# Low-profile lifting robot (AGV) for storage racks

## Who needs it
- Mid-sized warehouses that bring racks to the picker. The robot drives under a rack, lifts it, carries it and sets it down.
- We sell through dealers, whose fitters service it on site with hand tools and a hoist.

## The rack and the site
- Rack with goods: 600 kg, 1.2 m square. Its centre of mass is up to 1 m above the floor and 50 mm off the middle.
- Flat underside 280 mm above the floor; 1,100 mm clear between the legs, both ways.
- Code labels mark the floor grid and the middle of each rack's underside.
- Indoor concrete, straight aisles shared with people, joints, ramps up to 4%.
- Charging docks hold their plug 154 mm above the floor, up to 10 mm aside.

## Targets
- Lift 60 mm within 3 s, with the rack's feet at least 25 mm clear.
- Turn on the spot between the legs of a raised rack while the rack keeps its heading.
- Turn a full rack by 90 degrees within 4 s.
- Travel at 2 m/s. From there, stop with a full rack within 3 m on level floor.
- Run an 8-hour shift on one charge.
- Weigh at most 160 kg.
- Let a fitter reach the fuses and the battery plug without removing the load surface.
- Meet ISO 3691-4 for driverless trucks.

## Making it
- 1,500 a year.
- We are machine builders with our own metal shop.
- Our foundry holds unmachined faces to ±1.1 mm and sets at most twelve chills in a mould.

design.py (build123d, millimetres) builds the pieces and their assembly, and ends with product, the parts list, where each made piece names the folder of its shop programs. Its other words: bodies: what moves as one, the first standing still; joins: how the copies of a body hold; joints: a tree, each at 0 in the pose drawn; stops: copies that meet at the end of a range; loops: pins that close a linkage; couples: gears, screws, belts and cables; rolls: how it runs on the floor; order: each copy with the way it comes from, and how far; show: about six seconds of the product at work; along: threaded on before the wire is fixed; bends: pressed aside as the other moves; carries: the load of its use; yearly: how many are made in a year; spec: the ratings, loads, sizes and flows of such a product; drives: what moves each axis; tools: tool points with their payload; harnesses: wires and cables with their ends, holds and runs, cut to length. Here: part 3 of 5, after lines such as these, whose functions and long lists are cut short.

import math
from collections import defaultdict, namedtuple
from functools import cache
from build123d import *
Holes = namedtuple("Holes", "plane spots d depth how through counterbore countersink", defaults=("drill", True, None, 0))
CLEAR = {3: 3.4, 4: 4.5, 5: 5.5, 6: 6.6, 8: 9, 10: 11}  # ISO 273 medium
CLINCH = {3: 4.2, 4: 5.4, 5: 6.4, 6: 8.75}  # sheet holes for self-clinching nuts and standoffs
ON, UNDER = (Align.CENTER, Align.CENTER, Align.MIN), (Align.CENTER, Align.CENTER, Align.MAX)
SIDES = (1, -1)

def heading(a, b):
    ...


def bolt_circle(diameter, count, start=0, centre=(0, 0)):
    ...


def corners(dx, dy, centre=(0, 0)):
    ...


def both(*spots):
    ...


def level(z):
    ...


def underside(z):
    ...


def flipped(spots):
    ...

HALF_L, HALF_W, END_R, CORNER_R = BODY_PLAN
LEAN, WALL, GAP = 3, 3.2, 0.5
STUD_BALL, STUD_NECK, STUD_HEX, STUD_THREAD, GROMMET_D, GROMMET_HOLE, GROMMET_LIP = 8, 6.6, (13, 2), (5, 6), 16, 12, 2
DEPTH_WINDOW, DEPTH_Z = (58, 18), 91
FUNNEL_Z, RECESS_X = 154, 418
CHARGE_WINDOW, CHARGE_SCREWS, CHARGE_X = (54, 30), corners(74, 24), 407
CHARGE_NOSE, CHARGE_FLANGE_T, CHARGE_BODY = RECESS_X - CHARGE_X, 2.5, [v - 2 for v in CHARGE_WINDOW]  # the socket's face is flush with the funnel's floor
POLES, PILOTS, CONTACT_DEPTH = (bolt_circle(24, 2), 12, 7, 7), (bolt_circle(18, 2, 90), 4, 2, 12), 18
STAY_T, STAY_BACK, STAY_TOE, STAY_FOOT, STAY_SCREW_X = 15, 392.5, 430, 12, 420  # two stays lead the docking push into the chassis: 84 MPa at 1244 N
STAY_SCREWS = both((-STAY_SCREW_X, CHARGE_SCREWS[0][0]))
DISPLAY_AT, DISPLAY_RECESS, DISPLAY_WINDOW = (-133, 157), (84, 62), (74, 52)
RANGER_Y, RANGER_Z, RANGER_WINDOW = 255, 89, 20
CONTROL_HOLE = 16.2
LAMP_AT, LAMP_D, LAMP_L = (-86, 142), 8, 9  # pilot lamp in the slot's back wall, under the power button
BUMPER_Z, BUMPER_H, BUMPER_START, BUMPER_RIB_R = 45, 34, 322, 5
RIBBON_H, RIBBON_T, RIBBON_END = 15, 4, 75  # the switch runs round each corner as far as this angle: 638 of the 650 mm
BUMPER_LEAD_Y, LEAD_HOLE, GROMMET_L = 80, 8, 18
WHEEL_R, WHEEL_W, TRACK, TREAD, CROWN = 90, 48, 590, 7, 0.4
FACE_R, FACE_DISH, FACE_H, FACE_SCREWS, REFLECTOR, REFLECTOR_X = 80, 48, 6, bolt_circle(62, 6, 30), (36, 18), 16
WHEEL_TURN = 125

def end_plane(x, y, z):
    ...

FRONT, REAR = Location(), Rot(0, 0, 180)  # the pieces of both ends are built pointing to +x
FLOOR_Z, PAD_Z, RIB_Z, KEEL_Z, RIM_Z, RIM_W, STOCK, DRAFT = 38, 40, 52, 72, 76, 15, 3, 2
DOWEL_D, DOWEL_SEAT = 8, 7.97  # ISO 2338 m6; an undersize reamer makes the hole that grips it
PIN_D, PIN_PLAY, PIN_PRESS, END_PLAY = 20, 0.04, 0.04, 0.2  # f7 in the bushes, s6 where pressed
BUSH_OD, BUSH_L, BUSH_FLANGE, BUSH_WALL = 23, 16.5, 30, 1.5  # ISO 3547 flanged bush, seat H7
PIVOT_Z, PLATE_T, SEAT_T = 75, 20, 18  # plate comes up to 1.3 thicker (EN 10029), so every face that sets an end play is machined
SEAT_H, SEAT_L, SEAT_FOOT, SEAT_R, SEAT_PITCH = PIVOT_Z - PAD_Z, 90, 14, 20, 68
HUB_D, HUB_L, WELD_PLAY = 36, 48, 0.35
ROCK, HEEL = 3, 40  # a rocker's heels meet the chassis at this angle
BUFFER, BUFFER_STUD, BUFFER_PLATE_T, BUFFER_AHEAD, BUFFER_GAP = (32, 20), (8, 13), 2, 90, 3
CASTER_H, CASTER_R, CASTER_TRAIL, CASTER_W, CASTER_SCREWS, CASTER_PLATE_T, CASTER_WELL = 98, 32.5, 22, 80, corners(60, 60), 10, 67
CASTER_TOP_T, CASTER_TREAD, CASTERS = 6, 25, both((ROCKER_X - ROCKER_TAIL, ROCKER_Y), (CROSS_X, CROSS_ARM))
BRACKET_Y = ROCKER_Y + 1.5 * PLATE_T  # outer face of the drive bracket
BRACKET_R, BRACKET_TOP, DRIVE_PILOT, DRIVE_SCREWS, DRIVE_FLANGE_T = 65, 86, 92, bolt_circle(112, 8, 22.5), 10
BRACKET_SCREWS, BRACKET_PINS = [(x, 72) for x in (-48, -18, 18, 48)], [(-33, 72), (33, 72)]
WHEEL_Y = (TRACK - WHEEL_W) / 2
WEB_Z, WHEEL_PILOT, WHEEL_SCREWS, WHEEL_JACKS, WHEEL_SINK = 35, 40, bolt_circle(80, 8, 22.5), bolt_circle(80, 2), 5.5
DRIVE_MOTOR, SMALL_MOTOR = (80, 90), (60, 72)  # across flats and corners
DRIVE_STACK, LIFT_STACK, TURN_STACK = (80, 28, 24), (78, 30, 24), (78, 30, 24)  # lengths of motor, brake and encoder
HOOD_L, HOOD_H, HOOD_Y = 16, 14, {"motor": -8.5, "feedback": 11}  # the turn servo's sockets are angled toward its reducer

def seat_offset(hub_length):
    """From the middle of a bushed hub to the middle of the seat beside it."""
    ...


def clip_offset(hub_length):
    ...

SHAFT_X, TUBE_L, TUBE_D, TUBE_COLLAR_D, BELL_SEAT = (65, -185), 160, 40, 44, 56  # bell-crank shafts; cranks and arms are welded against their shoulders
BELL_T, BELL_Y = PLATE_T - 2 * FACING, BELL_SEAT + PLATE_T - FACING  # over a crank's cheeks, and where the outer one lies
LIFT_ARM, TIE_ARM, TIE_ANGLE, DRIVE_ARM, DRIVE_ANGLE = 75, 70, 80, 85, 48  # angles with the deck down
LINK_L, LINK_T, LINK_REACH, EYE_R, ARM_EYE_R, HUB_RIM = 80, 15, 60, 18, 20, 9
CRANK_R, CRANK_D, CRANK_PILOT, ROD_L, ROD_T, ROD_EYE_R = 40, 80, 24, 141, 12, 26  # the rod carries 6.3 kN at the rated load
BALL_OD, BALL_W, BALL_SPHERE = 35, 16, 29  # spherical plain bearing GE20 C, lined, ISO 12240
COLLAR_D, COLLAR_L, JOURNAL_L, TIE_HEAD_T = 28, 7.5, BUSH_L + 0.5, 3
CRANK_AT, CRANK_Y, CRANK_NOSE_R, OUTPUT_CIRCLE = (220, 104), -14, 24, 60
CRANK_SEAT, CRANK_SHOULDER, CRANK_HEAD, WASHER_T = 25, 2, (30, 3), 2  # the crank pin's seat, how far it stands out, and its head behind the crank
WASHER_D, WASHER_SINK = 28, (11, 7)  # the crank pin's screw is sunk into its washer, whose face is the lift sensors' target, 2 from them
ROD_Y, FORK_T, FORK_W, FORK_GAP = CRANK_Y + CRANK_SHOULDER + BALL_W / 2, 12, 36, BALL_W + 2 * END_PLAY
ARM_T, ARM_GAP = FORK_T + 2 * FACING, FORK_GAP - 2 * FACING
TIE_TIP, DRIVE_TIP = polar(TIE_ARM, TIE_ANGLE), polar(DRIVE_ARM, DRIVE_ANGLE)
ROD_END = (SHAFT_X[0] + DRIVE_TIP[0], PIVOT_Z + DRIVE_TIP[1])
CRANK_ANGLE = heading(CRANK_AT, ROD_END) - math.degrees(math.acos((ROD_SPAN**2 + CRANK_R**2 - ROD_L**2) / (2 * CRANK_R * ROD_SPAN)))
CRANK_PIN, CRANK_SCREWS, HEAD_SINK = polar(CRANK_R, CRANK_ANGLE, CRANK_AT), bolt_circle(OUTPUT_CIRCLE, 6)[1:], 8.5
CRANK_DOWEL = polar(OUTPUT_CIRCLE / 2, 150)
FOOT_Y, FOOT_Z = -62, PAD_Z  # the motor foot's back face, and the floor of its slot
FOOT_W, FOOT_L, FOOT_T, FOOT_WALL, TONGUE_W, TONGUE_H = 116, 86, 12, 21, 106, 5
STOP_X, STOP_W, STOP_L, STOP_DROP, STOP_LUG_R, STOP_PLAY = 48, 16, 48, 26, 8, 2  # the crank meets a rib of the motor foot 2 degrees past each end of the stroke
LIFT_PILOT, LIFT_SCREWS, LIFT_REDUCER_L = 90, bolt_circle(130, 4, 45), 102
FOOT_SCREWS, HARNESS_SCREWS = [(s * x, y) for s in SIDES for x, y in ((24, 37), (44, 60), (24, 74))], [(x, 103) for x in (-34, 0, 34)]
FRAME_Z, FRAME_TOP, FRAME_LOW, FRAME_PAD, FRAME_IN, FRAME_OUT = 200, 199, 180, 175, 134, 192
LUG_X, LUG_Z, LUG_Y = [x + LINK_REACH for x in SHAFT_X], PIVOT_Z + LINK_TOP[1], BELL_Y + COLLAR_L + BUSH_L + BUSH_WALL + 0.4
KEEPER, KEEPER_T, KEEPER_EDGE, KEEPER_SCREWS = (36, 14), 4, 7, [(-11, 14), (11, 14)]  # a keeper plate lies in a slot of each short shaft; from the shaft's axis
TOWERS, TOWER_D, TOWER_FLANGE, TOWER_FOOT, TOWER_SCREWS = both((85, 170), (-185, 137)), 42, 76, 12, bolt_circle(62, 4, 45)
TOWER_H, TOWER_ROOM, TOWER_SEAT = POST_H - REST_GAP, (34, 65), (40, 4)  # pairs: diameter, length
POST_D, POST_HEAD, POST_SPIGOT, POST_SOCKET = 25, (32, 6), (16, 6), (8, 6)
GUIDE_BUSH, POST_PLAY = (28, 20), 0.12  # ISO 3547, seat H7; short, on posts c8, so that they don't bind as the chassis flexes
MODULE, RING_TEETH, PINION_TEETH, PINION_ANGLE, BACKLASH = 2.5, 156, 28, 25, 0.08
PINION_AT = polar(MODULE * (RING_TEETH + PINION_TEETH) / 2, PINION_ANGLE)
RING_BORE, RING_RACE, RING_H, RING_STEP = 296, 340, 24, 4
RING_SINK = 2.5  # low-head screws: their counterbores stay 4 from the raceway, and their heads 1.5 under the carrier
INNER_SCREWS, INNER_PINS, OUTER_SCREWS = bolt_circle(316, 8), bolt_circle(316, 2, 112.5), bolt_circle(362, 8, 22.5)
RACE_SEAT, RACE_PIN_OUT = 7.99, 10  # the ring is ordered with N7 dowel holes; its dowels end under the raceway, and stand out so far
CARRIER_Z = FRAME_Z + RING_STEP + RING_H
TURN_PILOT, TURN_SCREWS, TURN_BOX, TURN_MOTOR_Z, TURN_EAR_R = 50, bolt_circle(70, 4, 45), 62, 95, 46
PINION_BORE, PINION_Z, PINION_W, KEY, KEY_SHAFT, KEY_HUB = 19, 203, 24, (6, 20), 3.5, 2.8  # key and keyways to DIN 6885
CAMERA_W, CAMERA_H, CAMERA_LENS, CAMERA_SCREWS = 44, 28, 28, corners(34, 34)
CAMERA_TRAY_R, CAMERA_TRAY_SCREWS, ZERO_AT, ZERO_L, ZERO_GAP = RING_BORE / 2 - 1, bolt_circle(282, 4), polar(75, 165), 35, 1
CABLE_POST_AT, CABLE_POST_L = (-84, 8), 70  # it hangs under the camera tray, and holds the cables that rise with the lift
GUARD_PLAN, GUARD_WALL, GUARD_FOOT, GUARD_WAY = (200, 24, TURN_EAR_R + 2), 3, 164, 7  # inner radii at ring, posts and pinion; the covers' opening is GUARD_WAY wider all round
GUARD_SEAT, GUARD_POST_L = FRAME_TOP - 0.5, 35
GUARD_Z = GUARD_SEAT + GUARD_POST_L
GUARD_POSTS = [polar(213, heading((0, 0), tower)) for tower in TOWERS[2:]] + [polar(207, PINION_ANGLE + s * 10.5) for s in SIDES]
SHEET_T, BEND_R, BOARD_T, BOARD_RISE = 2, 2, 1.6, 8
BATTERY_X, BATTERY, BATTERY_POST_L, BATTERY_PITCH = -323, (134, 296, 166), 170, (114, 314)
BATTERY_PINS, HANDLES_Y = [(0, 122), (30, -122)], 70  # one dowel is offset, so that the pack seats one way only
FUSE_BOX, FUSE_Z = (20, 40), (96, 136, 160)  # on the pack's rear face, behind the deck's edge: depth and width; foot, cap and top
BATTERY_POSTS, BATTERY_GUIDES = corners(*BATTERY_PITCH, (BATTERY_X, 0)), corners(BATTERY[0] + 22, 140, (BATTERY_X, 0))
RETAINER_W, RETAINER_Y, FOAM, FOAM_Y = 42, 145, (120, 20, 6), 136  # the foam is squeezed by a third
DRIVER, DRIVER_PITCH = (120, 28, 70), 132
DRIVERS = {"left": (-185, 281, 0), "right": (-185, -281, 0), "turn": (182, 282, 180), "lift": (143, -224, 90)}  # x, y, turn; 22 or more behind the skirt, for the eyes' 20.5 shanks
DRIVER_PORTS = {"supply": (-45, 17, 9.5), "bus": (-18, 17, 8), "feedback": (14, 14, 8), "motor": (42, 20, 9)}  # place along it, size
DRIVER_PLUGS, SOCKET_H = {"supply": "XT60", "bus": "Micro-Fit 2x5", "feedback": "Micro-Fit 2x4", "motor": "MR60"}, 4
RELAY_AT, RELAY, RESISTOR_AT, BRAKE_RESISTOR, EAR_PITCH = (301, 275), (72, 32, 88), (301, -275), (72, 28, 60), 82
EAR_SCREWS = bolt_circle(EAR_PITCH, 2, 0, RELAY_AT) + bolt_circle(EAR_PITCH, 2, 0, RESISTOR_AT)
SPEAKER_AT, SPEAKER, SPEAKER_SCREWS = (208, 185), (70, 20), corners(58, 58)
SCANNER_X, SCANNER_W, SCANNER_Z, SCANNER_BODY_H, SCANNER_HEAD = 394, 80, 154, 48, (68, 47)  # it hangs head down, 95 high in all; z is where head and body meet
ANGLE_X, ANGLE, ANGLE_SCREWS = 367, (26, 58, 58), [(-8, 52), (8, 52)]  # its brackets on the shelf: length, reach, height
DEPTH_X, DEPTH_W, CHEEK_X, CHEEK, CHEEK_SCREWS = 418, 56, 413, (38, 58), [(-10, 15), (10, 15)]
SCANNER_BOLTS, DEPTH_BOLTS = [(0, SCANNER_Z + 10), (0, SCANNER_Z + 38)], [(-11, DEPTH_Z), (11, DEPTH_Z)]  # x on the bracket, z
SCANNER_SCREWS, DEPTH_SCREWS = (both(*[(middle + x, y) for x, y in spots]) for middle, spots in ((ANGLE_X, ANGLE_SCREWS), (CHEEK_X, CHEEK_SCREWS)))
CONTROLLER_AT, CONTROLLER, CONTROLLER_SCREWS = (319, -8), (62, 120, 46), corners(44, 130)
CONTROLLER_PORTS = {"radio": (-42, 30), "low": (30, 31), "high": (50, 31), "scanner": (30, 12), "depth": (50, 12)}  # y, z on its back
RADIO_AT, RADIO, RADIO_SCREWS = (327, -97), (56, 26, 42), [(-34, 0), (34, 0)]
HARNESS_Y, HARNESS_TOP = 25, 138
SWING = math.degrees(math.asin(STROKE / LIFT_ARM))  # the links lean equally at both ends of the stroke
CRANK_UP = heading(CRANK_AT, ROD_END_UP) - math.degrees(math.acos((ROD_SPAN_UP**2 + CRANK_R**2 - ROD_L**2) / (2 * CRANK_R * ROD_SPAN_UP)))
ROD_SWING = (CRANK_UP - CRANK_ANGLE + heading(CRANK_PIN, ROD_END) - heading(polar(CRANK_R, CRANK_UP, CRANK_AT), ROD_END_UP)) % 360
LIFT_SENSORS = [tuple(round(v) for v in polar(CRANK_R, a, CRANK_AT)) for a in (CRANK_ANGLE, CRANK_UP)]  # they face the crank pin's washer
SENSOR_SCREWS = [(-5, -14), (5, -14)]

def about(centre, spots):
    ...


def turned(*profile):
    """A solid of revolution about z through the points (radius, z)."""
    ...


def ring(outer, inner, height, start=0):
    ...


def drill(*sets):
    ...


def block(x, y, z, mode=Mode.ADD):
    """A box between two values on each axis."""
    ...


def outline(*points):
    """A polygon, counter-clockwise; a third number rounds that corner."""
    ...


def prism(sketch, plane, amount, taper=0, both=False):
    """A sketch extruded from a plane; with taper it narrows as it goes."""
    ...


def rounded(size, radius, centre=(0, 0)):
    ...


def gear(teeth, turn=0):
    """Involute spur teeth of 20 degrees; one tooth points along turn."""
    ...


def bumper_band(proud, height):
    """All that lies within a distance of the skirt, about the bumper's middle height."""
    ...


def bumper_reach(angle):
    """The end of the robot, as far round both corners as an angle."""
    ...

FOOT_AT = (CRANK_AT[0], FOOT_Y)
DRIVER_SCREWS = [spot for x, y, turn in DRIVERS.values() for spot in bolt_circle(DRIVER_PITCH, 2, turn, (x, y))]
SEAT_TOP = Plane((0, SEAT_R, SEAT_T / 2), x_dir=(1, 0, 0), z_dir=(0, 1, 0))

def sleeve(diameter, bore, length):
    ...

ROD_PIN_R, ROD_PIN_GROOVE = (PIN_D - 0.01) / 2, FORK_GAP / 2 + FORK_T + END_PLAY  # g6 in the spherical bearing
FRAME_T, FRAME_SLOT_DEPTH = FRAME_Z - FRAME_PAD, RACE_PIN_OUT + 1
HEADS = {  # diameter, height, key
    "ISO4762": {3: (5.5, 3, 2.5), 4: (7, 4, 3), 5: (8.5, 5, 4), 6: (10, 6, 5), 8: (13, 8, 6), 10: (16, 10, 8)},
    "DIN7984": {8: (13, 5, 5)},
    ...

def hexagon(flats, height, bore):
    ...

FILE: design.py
def make_spherical_ball():
    with BuildPart() as ball:
        add(Pos(0, 0, -BALL_W / 2) * sleeve(BALL_OD, PIN_D, BALL_W))
        Sphere(BALL_SPHERE / 2, mode=Mode.INTERSECT)
    return ball.part


def make_spherical_race():
    with BuildPart() as race:
        add(ring(BALL_OD, PIN_D, ROD_T, -ROD_T / 2))
        Sphere(BALL_SPHERE / 2 + 0.04, mode=Mode.SUBTRACT)
    return race.part


def make_key():
    with BuildPart() as key:
        with BuildSketch():
            SlotOverall(KEY[1], KEY[0])
        extrude(amount=KEY[0])
    return key.part


# ---------------------------------------------------------------- Gearmotors, slewing ring and casters, as sold


def socket(plane, length, width, proud=SOCKET_H):
    """A keyed socket whose mouth stands proud of the plane."""
    add(prism(rounded((length + 3, width + 3), 1.5), plane.offset(-1), proud + 1))
    add(prism(rounded((length, width), 0.5), plane.offset(proud), -8), mode=Mode.SUBTRACT)
    add(prism(rounded((length / 2, 1.5), 0.5), plane.offset(proud - 8), 7))  # contacts


def back_face(x, y, z):
    return Plane((x, y, z), x_dir=(0, 1, 0), z_dir=(-1, 0, 0))


def servo_port(frame, length, port, angled=False):
    if angled:
        return Plane((-(frame[0] + HOOD_H) / 2, HOOD_Y[port], HOOD_L + 2 - length), x_dir=(0, 1, 0))
    return back_face(-frame[0] / 2, 0, -length / 2)

def servo_section(frame, length, port=None, angled=False):
    """A length of a servo's square body, from z = 0 down, with a socket on its -x side."""
    flats, across_corners = frame
    with BuildPart() as body:
        Box(flats, flats, length, align=UNDER)
        Cylinder(across_corners / 2, length, align=UNDER, mode=Mode.INTERSECT)
        chamfer(body.edges().group_by(Axis.Z)[0], 1)
        if angled:
            add(prism(rounded((DRIVER_PORTS[port][1] + 4, HOOD_H + 4), 2, (0, -2)), servo_port(frame, length, port, angled), -HOOD_L))
        if port:
            socket(servo_port(frame, length, port, angled), *DRIVER_PORTS[port][1:], SOCKET_H - 1)
        if port == "motor":
            with Locations((0, 0, -length / 2)), GridLocations(8, flats, 4, 2):
                Box(3, 3, length - 16, mode=Mode.SUBTRACT)  # cooling grooves
    return body.part


OUTPUT_Z = WHEEL_Y + WEB_Z - BRACKET_Y


def make_wheel_reducer():
    with BuildPart() as case:
        nose = OUTPUT_Z - 13
        add(turned((0, -8), (DRIVE_PILOT / 2 - 1, -8), (DRIVE_PILOT / 2 - 0.03, -7), (DRIVE_PILOT / 2 - 0.03, 0), (BRACKET_R - 1, 0), (BRACKET_R - 1, DRIVE_FLANGE_T),
                   (48, DRIVE_FLANGE_T), (48, nose - 1), (47, nose), (35, nose), (35, 18), (0, 18)))
        drill(Holes(level(DRIVE_FLANGE_T), DRIVE_SCREWS, CLEAR[8], DRIVE_FLANGE_T))
    return case.part


WHEEL_OUTPUT_TAPS = Holes(level(OUTPUT_Z), WHEEL_SCREWS, 5, 12, "tap")


def make_wheel_output():
    with BuildPart() as output:
        add(turned((0, 18.2), (34.95, 18.2), (34.95, OUTPUT_Z - 12), (46, OUTPUT_Z - 12), (46, OUTPUT_Z), (WHEEL_PILOT / 2 - 0.02, OUTPUT_Z), (WHEEL_PILOT / 2 - 0.02, OUTPUT_Z + 7),
                   (WHEEL_PILOT / 2 - 1, OUTPUT_Z + 8), (0, OUTPUT_Z + 8)))
        drill(WHEEL_OUTPUT_TAPS)
    return output.part


LIFT_OUTPUT_Z = CRANK_Y - PLATE_T - FOOT_Y
LIFT_OUTPUT_TAPS = Holes(level(LIFT_OUTPUT_Z), CRANK_SCREWS, 8, 15, "tap", False)


def make_lift_reducer():
    with BuildPart() as case:
        r, back = LIFT_PILOT / 2 - 0.03, -LIFT_REDUCER_L
        add(turned((0, back), (38, back), (38, back + 14), (50, back + 18), (50, back + 44), (55, back + 46), (55, 0), (r, 0), (r, 21), (r - 1, 22), (39, 22), (39, 0), (0, 0)))
        add(prism(rounded((FOOT_W - 2, FOOT_W - 2), 12), Plane.XY, -10))
        drill(Holes(Plane.XY, LIFT_SCREWS, CLEAR[8], 10))
    return case.part


def make_lift_output():
    pilot = CRANK_PILOT / 2 - 0.02
    with BuildPart() as output:
        add(turned((0, 0.2), (38.95, 0.2), (38.95, LIFT_OUTPUT_Z), (pilot, LIFT_OUTPUT_Z), (pilot, LIFT_OUTPUT_Z + 7), (pilot - 1, LIFT_OUTPUT_Z + 8), (0, LIFT_OUTPUT_Z + 8)))
        drill(LIFT_OUTPUT_TAPS, Holes(level(LIFT_OUTPUT_Z), [CRANK_DOWEL], DOWEL_D, 9, "ream", False))
    return output.part


TURN_TAPS = Holes(Plane.XY, TURN_SCREWS, 6, 14, "tap", False)
TURN_SHAFT_TOP = PINION_Z + PINION_W - 0.5 - FRAME_PAD
TURN_SHAFT_TAP = Holes(level(TURN_SHAFT_TOP), [(0, 0)], 6, 16, "tap", False)
KEY_PLANE = Plane((PINION_BORE / 2 - KEY_SHAFT, 0, PINION_Z + PINION_W / 2 - FRAME_PAD), x_dir=(0, 0, 1), z_dir=(1, 0, 0))


def make_turn_reducer():
    r, axis = TURN_PILOT / 2 - 0.03, TURN_MOTOR_Z - FRAME_PAD
    with BuildPart() as case:
        add(turned((0, axis), (30, axis), (30, 0), (r, 0), (r, FRAME_T - 2), (r - 1, FRAME_T - 1), (12.5, FRAME_T - 1), (12.5, 0), (0, 0)))
        add(prism(rounded((TURN_BOX, TURN_BOX), 4), Plane.XY, -20))
        add(prism(rounded((TURN_BOX, TURN_BOX), 4), level(axis), TURN_BOX / 2, both=True))  # bevel stage
        drill(TURN_TAPS)
    return case.part


def make_turn_output():
    r, shoulder = PINION_BORE / 2 - 0.01, PINION_Z - FRAME_PAD
    with BuildPart() as shaft:
        add(turned((0, 0.2), (12.45, 0.2), (12.45, shoulder), (r, shoulder), (r, TURN_SHAFT_TOP - 0.5), (r - 0.5, TURN_SHAFT_TOP), (0, TURN_SHAFT_TOP)))
        add(KEY_PLANE * make_key(), mode=Mode.SUBTRACT)
        drill(TURN_SHAFT_TAP)
    return shaft.part


OUTER_TAPS = Holes(level(RING_STEP + RING_H), OUTER_SCREWS, 8, 15, "tap", False)
RACE_Z, RACE_BALL, RACE_BALLS = (RING_H + RING_STEP) / 2, 10, 72


def raceway():
    with Locations((0, 0, RACE_Z)):
        Torus(RING_RACE / 2, RACE_BALL / 2 + 0.03, mode=Mode.SUBTRACT)


def make_inner_race():
    with BuildPart() as race:
        add(ring(RING_RACE - 0.6, RING_BORE, RING_H))
        raceway()
        drill(Holes(level(RING_H), INNER_SCREWS, CLEAR[8], RING_H, counterbore=(14, RING_SINK)), Holes(level(RING_H), INNER_PINS, RACE_SEAT, RING_H))
    return race.part


def make_outer_race():
    with BuildPart() as race:
        add(prism(gear(RING_TEETH, PINION_ANGLE), level(RING_STEP), RING_H))
        Cylinder(RING_RACE / 2 + 0.3, 4 * RING_H, mode=Mode.SUBTRACT)
        raceway()
        drill(OUTER_TAPS)
    return race.part


def make_ball_cage():
    with BuildPart() as cage:
        add(ring(RING_RACE + 0.4, RING_RACE - 0.4, RACE_BALL + 2, RACE_Z - RACE_BALL / 2 - 1))
        with Locations((0, 0, RACE_Z)), PolarLocations(RING_RACE / 2, RACE_BALLS):
            Sphere(RACE_BALL / 2)
    return cage.part


def make_caster_top():
    with BuildPart() as top:
        add(prism(rounded((CASTER_W - 2, CASTER_W - 2), 8), level(CASTER_H), -CASTER_TOP_T))
        add(ring(66, 44, 20 - CASTER_TOP_T, CASTER_H - 20))  # swivel race
        drill(Holes(level(CASTER_H), CASTER_SCREWS, CLEAR[8], CASTER_TOP_T))
    return top.part


def make_caster_fork():
    with BuildPart() as fork:
        add(turned((0, 70), (31, 70), (31, CASTER_H - 20.1), (21.95, CASTER_H - 20.1), (21.95, CASTER_H - CASTER_TOP_T - 0.1), (0, CASTER_H - CASTER_TOP_T - 0.1)))
        add(prism(outline((-28, 71), (-CASTER_TRAIL - 16, CASTER_R - 14, 12), (6 - CASTER_TRAIL, CASTER_R - 14, 12), (24, 71)), Plane.XZ, 6, both=True))
        with Locations((-CASTER_TRAIL, 0, CASTER_R)):
            Cylinder(6.05, 12, rotation=(90, 0, 0), mode=Mode.SUBTRACT)
    return fork.part


def make_caster_wheels():
    inner = 8
    outer = inner + CASTER_TREAD
    half = [(6, 6.2), (12, 6.2), (12, inner), (CASTER_R, inner, 4), (CASTER_R, outer, 4), (24, outer), (22, outer - 3), (9, outer - 3), (9, outer), (0, outer)]
    with BuildPart() as wheels:
        with BuildSketch(Plane.XZ):
            add(outline(*[(p[0], -p[1], *p[2:]) for p in reversed(half)], *half))
        revolve(axis=Axis.Z)
    return wheels.part


# ---------------------------------------------------------------- Electric units, as sold

BATTERY_PORTS = {"load": (15, -1, 150, 36, 16.5), "charge": (-30, -1, 140, 17, 9.5), "pilot": (-30, -1, 116, 8, 5), "data": (25, 1, 140, 8, 8)}  # x, side, z, size


def battery_port(name):
    x, side, z = BATTERY_PORTS[name][:3]
    return Plane((x, side * BATTERY[1] / 2, z), x_dir=(1, 0, 0), z_dir=(0, side, 0))


def driver_port(name):
    return Plane((DRIVER_PORTS[name][0], 0, DRIVER[2]), x_dir=(1, 0, 0))


def make_battery():
    with BuildPart() as pack:
        Box(*BATTERY, align=ON)
        fillet(pack.edges().filter_by(Axis.Y), 4)
        for name, port in BATTERY_PORTS.items():
            socket(battery_port(name), *port[3:])
        for grow, low, high in ((0, *FUSE_Z[:2]), (1, *FUSE_Z[1:])):
            reach = FUSE_BOX[1] / 2 + grow
            block((-BATTERY[0] / 2 - FUSE_BOX[0] - grow, 1 - BATTERY[0] / 2), (HANDLES_Y - reach, HANDLES_Y + reach), (low, high))
        for spot in both((0, HANDLES_Y)):  # a grip bar across a recess, for each hand
            add(prism(rounded((104, 70), 8, spot), level(BATTERY[2]), -32), mode=Mode.SUBTRACT)
            add(prism(rounded((18, 10), 4, (spot[1], BATTERY[2] - 6)), Plane.YZ, 53, both=True))
        drill(Holes(underside(0), flipped(BATTERY_PINS), 8.4, 12, through=False, countersink=18))
    return pack.part


def eared_case(size, pitch):
    """An upright case with a screw ear at each end."""
    add(prism(rounded(size[:2], 2), Plane.XY, size[2]))
    add(prism(rounded((pitch + 10, size[1] - 4), 3), Plane.XY, 3))
    drill(Holes(level(3), bolt_circle(pitch, 2), CLEAR[4], 3))


def make_driver():
    with BuildPart() as case:
        eared_case(DRIVER, DRIVER_PITCH)
        with Locations((0, 0, DRIVER[2] / 2)), GridLocations(8, DRIVER[1], 13, 2):
            Box(4, 5, DRIVER[2] - 16, mode=Mode.SUBTRACT)  # fins
        for name, port in DRIVER_PORTS.items():
            socket(driver_port(name), *port[1:])
    return case.part


RELAY_LINK, RELAY_FIELD = Plane((14, 0, RELAY[2]), x_dir=(1, 0, 0)), Plane((23, -RELAY[1] / 2, 64), x_dir=(1, 0, 0), z_dir=(0, -1, 0))


def make_safety_relay():
    with BuildPart() as case:
        eared_case(RELAY, EAR_PITCH)
        socket(RELAY_LINK, 38, 8)
        socket(RELAY_FIELD, 17, 8)
    return case.part


def make_brake_resistor():
    with BuildPart() as case:
        eared_case(BRAKE_RESISTOR, EAR_PITCH)
        with Locations((0, 0, BRAKE_RESISTOR[2] / 2)), GridLocations(8, BRAKE_RESISTOR[1], 8, 2):
            Box(4, 5, BRAKE_RESISTOR[2] - 16, mode=Mode.SUBTRACT)  # fins
    return case.part


CONTROLLER_SUPPLY = Plane((18, CONTROLLER[1] / 2, 30), x_dir=(1, 0, 0), z_dir=(0, 1, 0))
RADIO_PORT, CAMERA_PORT = back_face(-RADIO[0] / 2, 0, 30), back_face(-CAMERA_W / 2, 0, -CAMERA_H / 2)
RJ45, USB_A = (14, 13.5), (16.5, 8.5)


def controller_port(name):
    return back_face(-CONTROLLER[0] / 2, *CONTROLLER_PORTS[name])


def make_controller():
    length, width, height = CONTROLLER
    with BuildPart() as case:
        add(prism(rounded((length, width), 2), Plane.XY, height))
        add(prism(rounded((length, width + 20), 3), Plane.XY, SHEET_T))
        with Locations((0, 0, height)), GridLocations(0, 7, 1, 15):
            Box(length - 12, 3.5, 5, mode=Mode.SUBTRACT)  # fins
        for name in CONTROLLER_PORTS:
            socket(controller_port(name), *(RJ45 if name in ("radio", "scanner") else USB_A), 1)
        socket(CONTROLLER_SUPPLY, 8, 8, 1)
        drill(Holes(level(SHEET_T), CONTROLLER_SCREWS, CLEAR[4], SHEET_T))
    return case.part


def make_radio():
    length, width, height = RADIO
    with BuildPart() as case:
        add(prism(rounded((length, width), 2), Plane.XY, height))
        add(prism(rounded((length + 22, width - 6), 3), Plane.XY, SHEET_T))
        socket(RADIO_PORT, *RJ45, 1)
        with Locations((20, 0, height)):
            add(turned((0, 0), (4.5, 0), (4.5, 8), (3.5, 24), (2, 26), (0, 26)))  # stub aerial
        drill(Holes(level(SHEET_T), RADIO_SCREWS, CLEAR[4], SHEET_T))
    return case.part


CAMERA_TAPS = Holes(Plane.XY, CAMERA_SCREWS, 3, 7, "tap", False)


def make_code_camera():
    with BuildPart() as camera:
        add(prism(rounded((CAMERA_W, CAMERA_W), 4), Plane.XY, -CAMERA_H))
        add(turned((0, 0), (CAMERA_LENS / 2, 0), (CAMERA_LENS / 2, 17), (CAMERA_LENS / 2 - 1, 18), (9, 18), (6, 14), (0, 15)))  # lens in its ring light
        socket(CAMERA_PORT, 12.5, 7, 1)
        drill(CAMERA_TAPS)
    return camera.part


def side_taps(width, spots, d):
    return [Holes(Plane((0, s * width / 2, 0), x_dir=(1, 0, 0), z_dir=(0, s, 0)), [(x, -s * z) for x, z in spots], d, 2 * d, "tap", False) for s in SIDES]


SCANNER_TAPS = side_taps(SCANNER_W, about((ANGLE_X - SCANNER_X, -SCANNER_Z), SCANNER_BOLTS), 5)
DEPTH_TAPS = side_taps(DEPTH_W, about((CHEEK_X - DEPTH_X, -DEPTH_Z), DEPTH_BOLTS), 4)
SCANNER_LEADS = {name: underside(0).shift_origin((6 - SCANNER_W / 2, s * 28, 0)) for name, s in (("field", 1), ("net", -1))}


def make_scanner():
    r, drop = SCANNER_HEAD[0] / 2, SCANNER_HEAD[1]
    with BuildPart() as scanner:
        add(prism(rounded((SCANNER_W, SCANNER_W), 6), Plane.XY, SCANNER_BODY_H))
        add(turned((0, -drop), (r - 2, -drop), (r, 2 - drop), (r, 10 - drop), (r - 5, -2), (r - 5, 0), (0, 0)))  # cap and conical window
        drill(*SCANNER_TAPS)
    return scanner.part


def make_depth_camera():
    with BuildPart() as camera:
        add(prism(rounded((DEPTH_W, DEPTH_WINDOW[1] - 2), 2), Plane.YZ.offset(-22), HALF_L - DEPTH_X + 20))
        with Locations(end_plane(HALF_L - DEPTH_X - 2, 0, 0)), GridLocations(18, 0, 3, 1):
            Cylinder(4, 1, align=UNDER, mode=Mode.SUBTRACT)
        drill(*DEPTH_TAPS)
    return camera.part


def barbs(size, grip):
    """Sprung catches above and below a body that is pushed into a panel."""
    for s in SIDES:
        add(prism(outline(*[(s * y, z) for y, z in ((size / 2 - 1, -grip), (size / 2 - 1, -grip - 4), (size / 2 + 0.5, -grip - 0.5), (size / 2 + 0.5, -grip))][::s]), Plane.YZ, 4, both=True))


def make_display():
    with BuildPart() as case:
        add(prism(rounded([v - 0.4 for v in DISPLAY_WINDOW], 1), Plane.XY, -14))
        add(prism(rounded([v - 3 for v in DISPLAY_RECESS], 2), Plane.XY, 2))
        add(prism(rounded(DISPLAY_WINDOW, 1), level(1), 1), mode=Mode.SUBTRACT)
        barbs(DISPLAY_WINDOW[1], WALL + 0.05)
    return case.part


def make_ranger():
    with BuildPart() as sensor:
        add(prism(rounded((RANGER_WINDOW + 0.2, RANGER_WINDOW - 0.6), 2), Plane.XY, -12))
        add(prism(rounded((RANGER_WINDOW + 5, RANGER_WINDOW + 3), 1), Plane.XY, 1))
        with Locations((0, 0, 1)), GridLocations(9, 0, 2, 1):
            Box(6, 14, 0.8, mode=Mode.SUBTRACT)
        barbs(RANGER_WINDOW, WALL + 0.1)
    return sensor.part


def make_charge_socket():
    with BuildPart() as body:
        add(prism(rounded((84, 34), 4), Plane.XY, -CHARGE_FLANGE_T))
        add(prism(rounded(CHARGE_BODY, 4), level(-12), 12 + CHARGE_NOSE))
        for (spots, d, bore, sunk), mouth in ((POLES, 16), (PILOTS, 5)):
            drill(Holes(level(CHARGE_NOSE), spots, bore + 1, sunk, countersink=mouth), Holes(level(CHARGE_NOSE - sunk), spots, d, CONTACT_DEPTH - sunk, through=False))
        drill(Holes(Plane.XY, CHARGE_SCREWS, CLEAR[4], CHARGE_FLANGE_T))
    return body.part


def make_stop_body():
    with BuildPart() as body:
        add(turned((0, -9.5), (8, -9.5), (8, 0), (10, 0), (10, 4), (9, 5), (6.7, 5), (6.7, 0), (0, 0)))
    return body.part


def make_stop_head():
    with BuildPart() as head:
        with BuildSketch(Plane.XZ):
            add(outline((0, 4), (6.55, 4), (6.55, 9), (15, 9, 1.5), (15, 20, 6), (0, 20)))
        revolve(axis=Axis.Z)
    return head.part


STOP_TABS, BUTTON_TABS, STOP_RING_T = both((4.4, 6.65), (-4.4, 6.65)), bolt_circle(8, 2), 0.5


def make_stop_contacts():
    with BuildPart() as contacts:
        add(prism(rounded((20, 20), 2), level(-9.5), -6))
        with Locations((0, 0, -15.5)), GridLocations(8.8, 0, 2, 1):
            Box(8.5, 17.8, 12.5, align=UNDER)
        with Locations((0, 0, -28)), Locations(*STOP_TABS):
            Box(2.8, 0.5, 6, align=UNDER)
    return contacts.part


BEZEL, SHORT_BUTTON_L, KEY_SWITCH_L, KEY_TABS, KEY_BLADE = [(8, 0), (9, 0), (9, 1.2), (8.2, 2), (6.3, 2), (6.3, 1), (6, 1), (6, 2.3), (0, 2.3)], 12, 28, both((3.5, 3.5), (-3.5, 3.5)), (2, 6, 14)


def make_button():
    with BuildPart() as button:
        add(turned((0, -26), (7, -26), (7, -15), (8, -15), *BEZEL))
        with Locations((0, 0, -26)), Locations(*BUTTON_TABS):
            Box(0.5, 2.8, 7, align=UNDER)
    return button.part


def make_short_button():
    return turned((0, -SHORT_BUTTON_L), (6, -SHORT_BUTTON_L), (6, -9), (8, -9), *BEZEL)


def make_key_switch():
    with BuildPart() as switch:
        add(turned((0, -KEY_SWITCH_L), (7.4, -KEY_SWITCH_L), (7.4, -15), (8, -15), *BEZEL))
        with Locations((0, 0, BEZEL[-1][1])):
            Box(*KEY_BLADE, align=UNDER, mode=Mode.SUBTRACT)
        with Locations((0, 0, -KEY_SWITCH_L)), Locations(*KEY_TABS):
            Box(2.8, 0.5, 7, align=UNDER)
    return switch.part


def make_switch_key():
    thickness, width, length = KEY_BLADE
    with BuildPart() as key:
        with BuildSketch(Plane.YZ):
            with Locations((0, -length)):
                Rectangle(width, length + 4, align=(Align.CENTER, Align.MIN))
            add(rounded((19, 15), 6, (0, 9.5)))
            with Locations((0, 12.5)):
                Circle(2, mode=Mode.SUBTRACT)
        extrude(amount=thickness / 2, both=True)
    return key.part


def make_pilot_lamp():
    r, grip = LAMP_D / 2, -WALL - 0.05
    return turned((0, -LAMP_L), (r - 0.5, -LAMP_L), (r + 0.4, grip - 0.5), (r + 0.4, grip), (r, grip), (r, 0), (r + 1, 0), (r + 0.6, 1), (r - 1.5, 1), (r - 2.5, 1.8), (0, 2))


def make_service_socket():
    return turned((0, -18), (6, -18), (6, -12), (8, -12), (8, 0), (10, 0), (10, 2), (7.5, 2), (7.5, 5), (6.5, 6), (0, 6))


LIFT_SENSOR_TAPS = Holes(underside(0), flipped(SENSOR_SCREWS), 3, 10, "tap")


def make_lift_sensor():
    with BuildPart() as sensor:
        add(prism(rounded((17, 28), 1.5, (0, -5)), Plane.XY, 10))
        drill(LIFT_SENSOR_TAPS)
    return sensor.part


def make_speaker():
    with BuildPart() as speaker:
        add(prism(rounded((SPEAKER[0], SPEAKER[0]), 6), Plane.XY, SHEET_T))
        add(turned((0, SHEET_T), (32, SHEET_T), (22, 12), (18, 12), (18, SPEAKER[1]), (0, SPEAKER[1])))
        add(turned((0, 0), (29, 0), (9, 9), (0, 6)), mode=Mode.SUBTRACT)  # cone
        drill(Holes(level(SHEET_T), SPEAKER_SCREWS, CLEAR[4], SHEET_T))
    return speaker.part


MOUNT_H = 3.6


def make_tie_mount():
    with BuildPart() as mount:
        Box(12.5, 12.5, 1, align=ON)
        Box(7, 5, MOUNT_H, align=ON)
        block((-2, 2), (-3, 3), (1, 2.4), Mode.SUBTRACT)
    return mount.part


# ---------------------------------------------------------------- Plain bought pieces


def make_drive_motor():
    return servo_section(DRIVE_MOTOR, DRIVE_STACK[0], "motor")


def make_drive_brake():
    return servo_section(DRIVE_MOTOR, DRIVE_STACK[1])


def make_drive_encoder():
    return servo_section(DRIVE_MOTOR, DRIVE_STACK[2], "feedback")


def make_lift_motor():
    return servo_section(SMALL_MOTOR, LIFT_STACK[0], "motor")


def make_lift_brake():
    return servo_section(SMALL_MOTOR, LIFT_STACK[1])


def make_lift_encoder():
    return servo_section(SMALL_MOTOR, LIFT_STACK[2], "feedback")


def make_turn_motor():
    return servo_section(SMALL_MOTOR, TURN_STACK[0], "motor", angled=True)


def make_turn_brake():
    return servo_section(SMALL_MOTOR, TURN_STACK[1])


def make_turn_encoder():
    return servo_section(SMALL_MOTOR, TURN_STACK[2], "feedback", angled=True)


def make_ring_seal():
    return ring(RING_RACE + 1.6, RING_RACE - 7, 2, RING_H)


def make_guide_bush():
    return ring(GUIDE_BUSH[0], POST_D, GUIDE_BUSH[1])


def make_end_washer():
    return ring(WASHER_D, 6.4, WASHER_T)


def make_board_standoff():
    return ring(CLINCH[3], 3, BOARD_RISE)


def make_sensor_nut():
    return hexagon(13, 4, 8)


def make_panel_nut():
    return hexagon(18, 3, 16)


def make_battery_foam():
    return prism(outline(*corners(*FOAM[:2])), Plane.XY, -FOAM[2])


def make_rocker_buffer():
    with BuildPart() as buffer:
        add(ring(BUFFER[0], 0, BUFFER[1] - BUFFER_PLATE_T, BUFFER_PLATE_T))
        fillet(buffer.edges().sort_by(Axis.Z)[-1], 2)
    return buffer.part


def make_buffer_stud():
    d, length = BUFFER_STUD
    return turned((0, -length), (d / 2, -length), (d / 2, 0), (BUFFER[0] / 2, 0), (BUFFER[0] / 2, BUFFER_PLATE_T), (0, BUFFER_PLATE_T))


def make_cover_stud():
    neck_top, stud = STUD_HEX[1] + 2 * GROMMET_LIP + WALL, STUD_THREAD[1]
    with BuildPart() as part:
        add([hexagon(*STUD_HEX, STUD_THREAD[0]), ring(STUD_THREAD[0], 0, stud, -stud), ring(STUD_NECK, 0, neck_top + 1)])
        with Locations((0, 0, neck_top + math.sqrt(STUD_BALL**2 - STUD_NECK**2) / 2)):
            Sphere(STUD_BALL / 2)
        split(bisect_by=level(neck_top + 5.5), keep=Keep.BOTTOM)
    return part.part


def make_cover_grommet():
    bore, r, flange, top = STUD_NECK / 2, GROMMET_HOLE / 2, GROMMET_D / 2, WALL + GROMMET_LIP
    return turned((bore, 0), (bore + 1, -GROMMET_LIP), (flange, -GROMMET_LIP), (flange, 0), (r, 0), (r, WALL), (r + 1, WALL), (r - 0.5, top), (bore, top))


def make_lead_grommet():
    return ring(LEAD_HOLE + 0.4, 5, GROMMET_L, -GROMMET_L)


def make_zero_sensor():
    return ring(8, 0, ZERO_L, -ZERO_L)


def make_display_glass():
    return prism(rounded(DISPLAY_WINDOW, 1), Plane.XY, 1)


def make_contact(kind):
    _, d, bore, sunk = kind
    return ring(d, bore, CONTACT_DEPTH - sunk)


def make_stop_ring():
    return ring(40, CONTROL_HOLE, STOP_RING_T)


def make_ribbon_switch():
    with BuildPart() as ribbon:
        add(bumper_band(RIBBON_T, RIBBON_H))
        add(bumper_band(0, BUMPER_H), mode=Mode.SUBTRACT)
        add(bumper_reach(RIBBON_END), mode=Mode.INTERSECT)
    return ribbon.part


def make_wheel_reflector():
    return prism(rounded(REFLECTOR, 7), Plane.XY, 1)


# ---------------------------------------------------------------- Every copy in its place, in the order of assembly

PLACES, BODIES, JOINS, JOINTS, LOOPS, STOPS = defaultdict(list), defaultdict(list, frame=[]), [], [], [], []
UP, DOWN, X, Y = (0, 0, 1), (0, 0, -1), (1, 0, 0), (0, 1, 0)
SIDE_NAME = {1: "left", -1: "right"}
OVER = Rot(180, 0, 0)


def put(piece, places, body="frame", way=None, travel=40, join=None):
    """Places copies of a piece, and gives their step of the order. They come along their own z, unless way says otherwise."""
    places = places if isinstance(places, list) else [places]
    names = [f"{piece}-{len(PLACES[piece]) + k + 1}" for k in range(len(places))]
    PLACES[piece] += places
    BODIES[body] += names
    if join:
        JOINS.extend([name, join[1], join[0]] for name in names)
    return {"put": names, "from": list(way or Plane(places[0]).z_dir), "travel": travel}


def together(*steps):
    """The parts of one bought unit go in as one."""
    return {**steps[0], "put": [name for step in steps for name in step["put"]]}


def group(name, steps, way=UP, travel=250):
    return [{"group": name, "steps": steps}, {"put": ["@" + name], "from": list(way), "travel": travel}]


def last(piece):
    return f"{piece}-{len(PLACES[piece])}"


def at(frame, spots, z=0):
    return [frame * Pos(x, y, z) for x, y in spots]


def under(frame, spots, z=0):
    return [place * OVER for place in at(frame, spots, z)]


def out(frame, sign=1):
    return tuple(Plane(frame).z_dir * sign)


def upright(x, y, z, turn=0):
    """For a plate that stands along the robot: its y points up, its z to the right."""
    return Pos(x, y, z) * Rot(90, 0, 0) * Rot(0, 0, turn)


def hinge(name, on, where, axis, **more):
    JOINTS.append({"name": name, "type": "hinge", "on": on, "moves": name, "at": list(where), "axis": list(axis), **more})


def pivot(mid, hub, hub_length, pin, body):
    """Bushes into a welded hub, its pin through them, and a seat and a ring on each end."""
    ends = [mid, mid * Rot(0, 180, 0)]
    steps = [put("Flanged bush", end * Pos(0, 0, hub_length / 2), body, join=("press", hub)) for end in ends]
    steps += [put(pin, mid, travel=hub_length + 60)]
    steps += [put("Pivot seat", end * Pos(0, 0, seat_offset(hub_length) - SEAT_T / 2)) for end in ends]
    return steps + [put("Circlip", end * Pos(0, 0, clip_offset(hub_length) + 0.05), travel=8, join=("snap", last(pin))) for end in ends]


def seat_screws():
    """Each seat stands on a dowel; once both are screwed down, set screws lock the pin."""
    seats = PLACES["Pivot seat"][-2:]
    return [put("Seat screw", [seat * Pos(s * SEAT_PITCH / 2, SEAT_FOOT - SEAT_H, SEAT_T / 2) * Rot(-90, 0, 0) for seat in seats for s in SIDES]),
            put("Set screw", [seat * SEAT_TOP.offset(-PIN_PLAY / 2).location for seat in seats], travel=14)]


def caster(name, spot, rocker):
    base = Pos(*spot)
    axle = base * Pos(-CASTER_TRAIL, 0, CASTER_R)
    hinge(name + " swivel", rocker, (*spot, CASTER_H - 15), UP)
    hinge(name + " roller", name + " swivel", axle.position, Y)
    unit = together(put("Caster top", base, rocker, DOWN), put("Caster fork", base, name + " swivel"), put("Caster wheels", axle * Rot(90, 0, 0), name + " roller"))
    screws = put("Caster screw", under(base, CASTER_SCREWS, CASTER_H - CASTER_TOP_T), rocker)["put"]  # a caster is changed from below, through its well
    return [unit] + [{"put": [screw], "path": [[0, 0, -17], [0, y, 0]]} for screw, (_, y) in zip(screws, CASTER_SCREWS)]


def rocker(name, piece, mid, casters):
    hinge(name, "frame", mid.position, out(mid), range=[-ROCK, ROCK], holds_by="load")
    steps = [put(piece, mid * Pos(0, 0, -PLATE_T / 2), name)]
    STOPS.extend({"joint": name, "at": s * ROCK, "between": [last(piece), "Chassis-1"]} for s in SIDES)
    steps += [put("Rocker hub", mid * Pos(0, 0, -HUB_L / 2), name, join=("weld", last(piece)))]  # MAG fillets
    steps += [put("Caster plate", at(FRONT, casters.values(), CASTER_H), name, DOWN, join=("weld", last(piece)))]
    steps += pivot(mid, last("Rocker hub"), HUB_L, "Rocker pin", name)
    steps += [step for label, spot in casters.items() for step in caster(label, spot, name)]
    return group(name, steps) + seat_screws()


def servo(kind, face, stack, body):
    """Motor, brake and encoder, one behind the other."""
    return [put(f"{kind} {part}", face * Pos(0, 0, -sum(stack[:k])), body) for k, part in enumerate(("motor", "brake", "encoder"))]


def drive_unit(s):
    arm, wheel = SIDE_NAME[s] + " rocker", SIDE_NAME[s] + " wheel"
    plate_face = Plane((0, s * BRACKET_Y, WHEEL_R), x_dir=(-s, 0, 0), z_dir=(0, s, 0)).location
    face = Plane((0, s * BRACKET_Y, WHEEL_R), x_dir=X, z_dir=(0, s, 0)).location
    spun = plate_face * Rot(0, 0, 90 + s * (90 - WHEEL_TURN))
    hub = spun * Pos(0, 0, WHEEL_Y - BRACKET_Y)
    hinge(wheel, arm, (0, s * (BRACKET_Y + 30), WHEEL_R), Y)
    steps = [put("Bracket pin", at(plate_face, BRACKET_PINS, -PLATE_T - 12), arm, join=("press", last("Side rocker")))]
    steps += group(SIDE_NAME[s] + " drive", [
        put("Drive bracket", plate_face * Pos(0, 0, -PLATE_T), arm),
        together(put("Wheel reducer", face, arm, travel=160), put("Wheel output", spun, wheel), *servo("Drive", face * Pos(0, 0, -8), DRIVE_STACK, arm)),
        put("Reducer screw", at(face, DRIVE_SCREWS, DRIVE_FLANGE_T), arm)], out(face))
    steps += [put("Bracket screw", at(plate_face, BRACKET_SCREWS), arm)]
    # The tyre is injected round the hub in its mould
    steps += group(wheel, [put("Wheel hub", hub, wheel), {"put": put("Tyre", hub, wheel, join=("overmould", last("Wheel hub")))["put"], "in_place": "poured"}], out(face), 80)
    return steps + [
        put("Wheel screw", at(hub, WHEEL_SCREWS, WHEEL_W - WHEEL_SINK), wheel),
        put("Wheel face", hub * Pos(0, 0, WHEEL_W), wheel),
        put("Face screw", at(hub, FACE_SCREWS, WHEEL_W + WALL - 1), wheel),
        put("Wheel reflector", hub * Pos(REFLECTOR_X, 0, WHEEL_W + WALL), wheel, join=("glue", last("Wheel face")))]


def camera(name, holder, frame, body):
    return group(name, [put(holder, frame, body), put("Code camera", frame, body, out(frame, -1)), put("Small screw", at(frame, CAMERA_SCREWS, SHEET_T), body)])


PINS = {}  # pins by shaft, job and side: copy, root of the journal, body


def link_pin(key, x, y, z, way, body, arm):
    frame = Plane((x, y, z), x_dir=X, z_dir=(0, way, 0)).location
    piece, side, travel, collar = {"lift": ("Link pin", 1, 22, COLLAR_L), "tie": ("Tie pin", -1, 45, 0)}[key[1]]
    step = put(piece, frame, body, out(frame, side), travel, ("press", arm))
    PINS[key] = (last(piece), frame * Pos(0, 0, collar), body)
    return step


def pin_clip(key):
    pin, frame, body = PINS[key]
    return put("Circlip", frame * Pos(0, 0, JOURNAL_L + 0.05), body, travel=6, join=("snap", pin))

def lift_shaft(name, x):
    mid = upright(x, 0, PIVOT_Z)
    hinge(name, "frame", mid.position, out(mid), range=[0, SWING])
    steps = [put("Torque tube", mid * Pos(0, 0, -TUBE_L / 2), name)]
    weld, pins = ("weld", last("Torque tube")), []  # MAG fillets; the cheeks are then milled from the tube's end, and the pin holes reamed in line
    if x > 0:
        steps += [put("Drive arm", upright(x, ROD_Y + s * (ARM_GAP + ARM_T) / 2 + ARM_T / 2, PIVOT_Z, DRIVE_ANGLE), name, (0, s, 0), 90, weld) for s in SIDES]
    for s in SIDES:
        steps += [put("Bell crank", upright(x, s * (BELL_Y - BELL_T / 2) + PLATE_T / 2, PIVOT_Z, TIE_ANGLE / 2), name, (0, s, 0), join=weld)]
        pins += [link_pin((name, "lift", s), x + LIFT_ARM, s * BELL_Y, PIVOT_Z, s, name, last("Bell crank"))]
        pins += [link_pin((name, "tie", s), x + TIE_TIP[0], s * (BELL_Y - BELL_T), PIVOT_Z + TIE_TIP[1], -s, name, last("Bell crank"))]
    return group(name, steps + pins + pivot(mid, weld[1], TUBE_L, "Lift axle", name)) + seat_screws()


def bushed_link(name, piece, key, far, far_body, far_flange, swing):
    """A link goes onto a link pin; the flange of each bush faces what the link leans on."""
    _, pin, body = PINS[key]
    way, near = out(pin), pin * Pos(0, 0, 0.1 + BUSH_WALL + LINK_T / 2)
    x, y, z = near.position
    hinge(name, body, near.position, Y, range=[0, swing])
    LOOPS.append({"between": [name, far_body], "at": [far[0], y, far[1]], "axis": list(Y)})
    steps = [put(piece, upright(x, y + LINK_T / 2, z, heading((x, z), far)), name)]
    for eye in (near * OVER, Plane((far[0], y, far[1]), x_dir=X, z_dir=out(pin, far_flange)).location):
        steps += [put("Flanged bush", eye * Pos(0, 0, LINK_T / 2), name, join=("press", last(piece)))]
    grouped = group(name, steps)
    return [grouped[0], {"put": grouped[1]["put"], "path": [[22 * v for v in way], [0, 0, 200]]}, pin_clip(key)]


def lift_drive():
    foot = Pos(*FOOT_AT, FOOT_Z)
    face = Plane((CRANK_AT[0], FOOT_Y, CRANK_AT[1]), x_dir=DOWN, z_dir=Y).location
    spun = face * Rot(0, 0, -90 - CRANK_ANGLE)
    hinge("crank", "frame", (CRANK_AT[0], FOOT_Y + 10, CRANK_AT[1]), (0, -1, 0), range=[-STOP_PLAY, CRANK_UP - CRANK_ANGLE + STOP_PLAY])
    STOPS.extend({"joint": "crank", "at": end, "between": ["Crank-1", "Motor foot-1"]} for end in JOINTS[-1]["range"])
    steps = [
        put("Motor foot", foot),
        together(put("Lift reducer", face, way=(0, -1, 0), travel=60), put("Lift output", spun, "crank"), *servo("Lift", face * Pos(0, 0, -LIFT_REDUCER_L), LIFT_STACK, "frame")),
        put("Reducer screw", under(face, LIFT_SCREWS, -10))]
    return group("lift drive", steps) + [
        put("Foot screw", at(foot, FOOT_SCREWS, FOOT_T)),
        *group("crank", [
            put("Crank", spun * Pos(0, 0, LIFT_OUTPUT_Z), "crank"),
            put("Crank pin", spun * Pos(CRANK_R, 0, LIFT_OUTPUT_Z + PLATE_T), "crank", (0, -1, 0), join=("press", "Crank-1")),
            put("Dowel", at(spun, [CRANK_DOWEL], LIFT_OUTPUT_Z - 7), "crank", (0, -1, 0), join=("press", "Crank-1"))], Y, 40),
        put("Crank screw", at(spun, CRANK_SCREWS, LIFT_OUTPUT_Z + PLATE_T - HEAD_SINK), "crank", travel=70)]


def connecting_rod():
    """The rod goes onto the crank pin, where its ball is clamped, and swings down between the drive arms."""
    big, small = (Plane((x, ROD_Y, z), x_dir=X, z_dir=Y).location for x, z in (CRANK_PIN, ROD_END))
    hinge("rod", "crank", big.position, Y, range=[0, ROD_SWING])
    LOOPS.append({"between": ["rod", "front shaft"], "at": list(small.position), "axis": list(Y)})
    steps = [put("Connecting rod", upright(CRANK_PIN[0], ROD_Y + ROD_T / 2, CRANK_PIN[1], heading(CRANK_PIN, ROD_END)), "rod")]
    for eye, body in ((big, "crank"), (small, "front shaft")):
        steps += [together(put("Spherical race", eye, "rod", join=("press", "Connecting rod-1")), put("Spherical ball", eye, body))]
    return [
        group("rod", steps)[0], {"put": ["@rod"], "turn": {"at": list(big.position), "axis": list(Y), "angle": 30}, "path": [[0, 22, 0], [0, 0, 200]]},
        put("Rod pin", small, "front shaft", travel=50),
        *[put("Circlip", end * Pos(0, 0, ROD_PIN_GROOVE + 0.05), "front shaft", travel=6, join=("snap", "Rod pin-1")) for end in (small, small * OVER)],
        put("Crank washer", big * Pos(0, 0, BALL_W / 2), "crank", travel=10), put("Crank pin screw", big * Pos(0, 0, BALL_W / 2 + WASHER_T), "crank", travel=20)]


def guide(k, spot):
    base = Pos(*spot, PAD_Z)
    steps = [put("Guide tower", base)]
    steps += [put("Guide bush", base * Pos(0, 0, TOWER_H - GUIDE_BUSH[1] - 1), travel=50, join=("press", last("Guide tower"))), put("Guide post", base, "lift", DOWN, 160)]
    return group(f"guide {k + 1}", steps) + [put("Tower screw", at(base, TOWER_SCREWS, TOWER_FOOT))]  # a spigot places each tower


def lift_frame():
    face = Pos(*PINION_AT, FRAME_PAD)
    spun = face * Rot(0, 0, PINION_ANGLE + 180 / PINION_TEETH)
    motor = Plane((PINION_AT[0], PINION_AT[1] + TURN_BOX / 2, TURN_MOTOR_Z), x_dir=X, z_dir=(0, -1, 0)).location
    hinge("pinion", "lift", (*PINION_AT, FRAME_PAD + 12), UP)
    steps = group("lift frame", [
        put("Lift frame", FRONT, "lift"),
        together(put("Turn reducer", face, "lift", DOWN, 80), put("Turn output", spun, "pinion"), *servo("Turn", motor, TURN_STACK, "lift")),
        put("Turn screw", at(face, TURN_SCREWS, FRAME_T - HEAD_SINK), "lift"),
        put("Key", spun * KEY_PLANE.location, "pinion", travel=10),
        put("Pinion", spun * Pos(0, 0, PINION_Z - FRAME_PAD), "pinion"),
        put("Pinion washer", Pos(*PINION_AT, PINION_Z + PINION_W), "pinion"),
        put("Pinion screw", Pos(*PINION_AT, PINION_Z + PINION_W + 2), "pinion")])
    steps += [put("Post screw", at(FRONT, TOWERS, FRAME_Z - HEAD_SINK), "lift")]
    for x, y in both(*[(x, LUG_Y + PLATE_T) for x in LUG_X]):
        shaft = Plane((x, y, LUG_Z), x_dir=(y, 0, 0), z_dir=(0, -y, 0)).location
        steps += [put("Short shaft", shaft, "lift", out(shaft, -1), 44)]
        steps += [{"put": put("Keeper plate", shaft * Pos(0, 0, -KEEPER_T), "lift")["put"], "path": [[30, 0, 0], [0, math.copysign(66, y), 0], [0, 0, 100]]}]
        steps += [put("Keeper screw", under(shaft, KEEPER_SCREWS, -KEEPER_T), "lift", travel=20)]
    return steps


def slewing_ring():
    seat = Pos(0, 0, FRAME_Z)
    hinge("turntable", "lift", (0, 0, FRAME_Z + RACE_Z), UP)
    unit = together(put("Inner race", seat, "lift"), put("Ball cage", seat, "lift"), put("Ring seal", seat, "lift"), put("Outer race", seat, "turntable"))
    dowelled = group("slewing ring", [unit, put("Dowel", at(seat, INNER_PINS, -RACE_PIN_OUT), "lift", DOWN, join=("press", "Inner race-1"))], UP, 40)
    tray = camera("upper camera", "Camera tray", seat, "lift")
    tray[0]["steps"] += [put("Zero sensor", Pos(*ZERO_AT, CARRIER_Z - HEADS["ISO7380"][6][1] - ZERO_GAP), "lift", travel=50), put("Sensor nut", at(seat, [ZERO_AT], SHEET_T), "lift"), put("Sensor nut", under(seat, [ZERO_AT]), "lift")]
    tray[0]["steps"] += [put("Clinch nut", at(seat, [CABLE_POST_AT], SHEET_T), "lift", join=("press", "Camera tray-1")), put("Cable post", under(seat, [CABLE_POST_AT]), "lift")]
    return [*dowelled, put("Ring screw", at(seat, INNER_SCREWS, RING_H - RING_SINK), "lift"), *tray, put("Sheet screw", at(seat, CAMERA_TRAY_SCREWS, SHEET_T), "lift")]


def gear_guard():
    return [put("Guard post", at(FRONT, GUARD_POSTS, GUARD_SEAT), "lift"), put("Gear guard", FRONT, "lift", travel=90), put("Sheet screw", at(FRONT, GUARD_POSTS, GUARD_Z + GUARD_WALL), "lift")]


def side_screws(screw, middle, width, spots):
    """Through the bracket on each side of a unit."""
    return [put(screw, [Plane((middle + x, s * (width / 2 + SHEET_T), z), z_dir=(0, s, 0)).location for x, z in spots], travel=15) for s in SIDES]


def floor_units():
    floor = Pos(0, 0, PAD_Z)
    sensors = [upright(x, HARNESS_Y, z) for x, z in LIFT_SENSORS]
    steps = group("harness plate", [put("Harness plate", FRONT), put("Lift sensor", sensors), put("Small screw", [p for sensor in sensors for p in under(sensor, SENSOR_SCREWS, -SHEET_T)])])
    steps += [put("Plate screw", at(Pos(*FOOT_AT), HARNESS_SCREWS, FOOT_Z + SHEET_T))]
    steps += [put("Loudspeaker", floor * Pos(*SPEAKER_AT)), put("Unit screw", at(floor * Pos(*SPEAKER_AT), SPEAKER_SCREWS, SHEET_T))]
    steps += [put("Camera bracket", [floor * Pos(CHEEK_X, 0) * turn for turn in (FRONT, REAR)]), put("Unit screw", at(floor, DEPTH_SCREWS, SHEET_T))]
    steps += [put("Depth camera", Pos(DEPTH_X, 0, DEPTH_Z)), *side_screws("Sheet screw", CHEEK_X, DEPTH_W, DEPTH_BOLTS)]
    steps += [put("Servo driver", [floor * Pos(x, y) * Rot(0, 0, turn) for x, y, turn in DRIVERS.values()], travel=200), put("Unit screw", at(floor, DRIVER_SCREWS, 3))]
    return steps + [put("Safety relay", floor * Pos(*RELAY_AT), travel=100), put("Brake resistor", floor * Pos(*RESISTOR_AT), travel=100), put("Unit screw", at(floor, EAR_SCREWS, 3))]


def charge_port():
    """The socket stands on the chassis; the rear panel only passes over its nose."""
    face = REAR * end_plane(CHARGE_X, 0, FUNNEL_Z).location
    stays = [Plane((x, y - STAY_T / 2, PAD_Z), x_dir=(-1, 0, 0), z_dir=Y).location for x, y in STAY_SCREWS]
    contacts = [put(piece, at(face, kind[0], CHARGE_NOSE - CONTACT_DEPTH)) for piece, kind in (("Charge contact", POLES), ("Pilot contact", PILOTS))]
    steps = group("charge port", [together(put("Charge socket", face), *contacts), put("Socket stay", stays, way=X), put("Socket screw", at(face, CHARGE_SCREWS))])
    return steps + [put("Stay screw", at(FRONT, STAY_SCREWS, PAD_Z + STAY_FOOT))]


def battery():
    """Four cones lead the pack onto two dowels; with its retaining plates off it lifts straight out by its grips."""
    base = Pos(BATTERY_X, 0, PAD_Z)
    steps = [put("Dowel", at(base, BATTERY_PINS, -10), join=("press", "Chassis-1")), put("Battery post", at(FRONT, BATTERY_POSTS, PAD_Z)), put("Battery", base, travel=250)]
    for s, turn in zip(SIDES, (FRONT, REAR)):
        top = base * turn * Pos(0, 0, BATTERY_POST_L)
        steps += group(SIDE_NAME[s] + " retainer", [put("Retaining plate", top), put("Battery foam", top * Pos(0, FOAM_Y), way=DOWN, join=("glue", last("Retaining plate")))], UP, 40)
    return steps + [put("Tray screw", at(FRONT, BATTERY_POSTS, PAD_Z + BATTERY_POST_L + SHEET_T))]
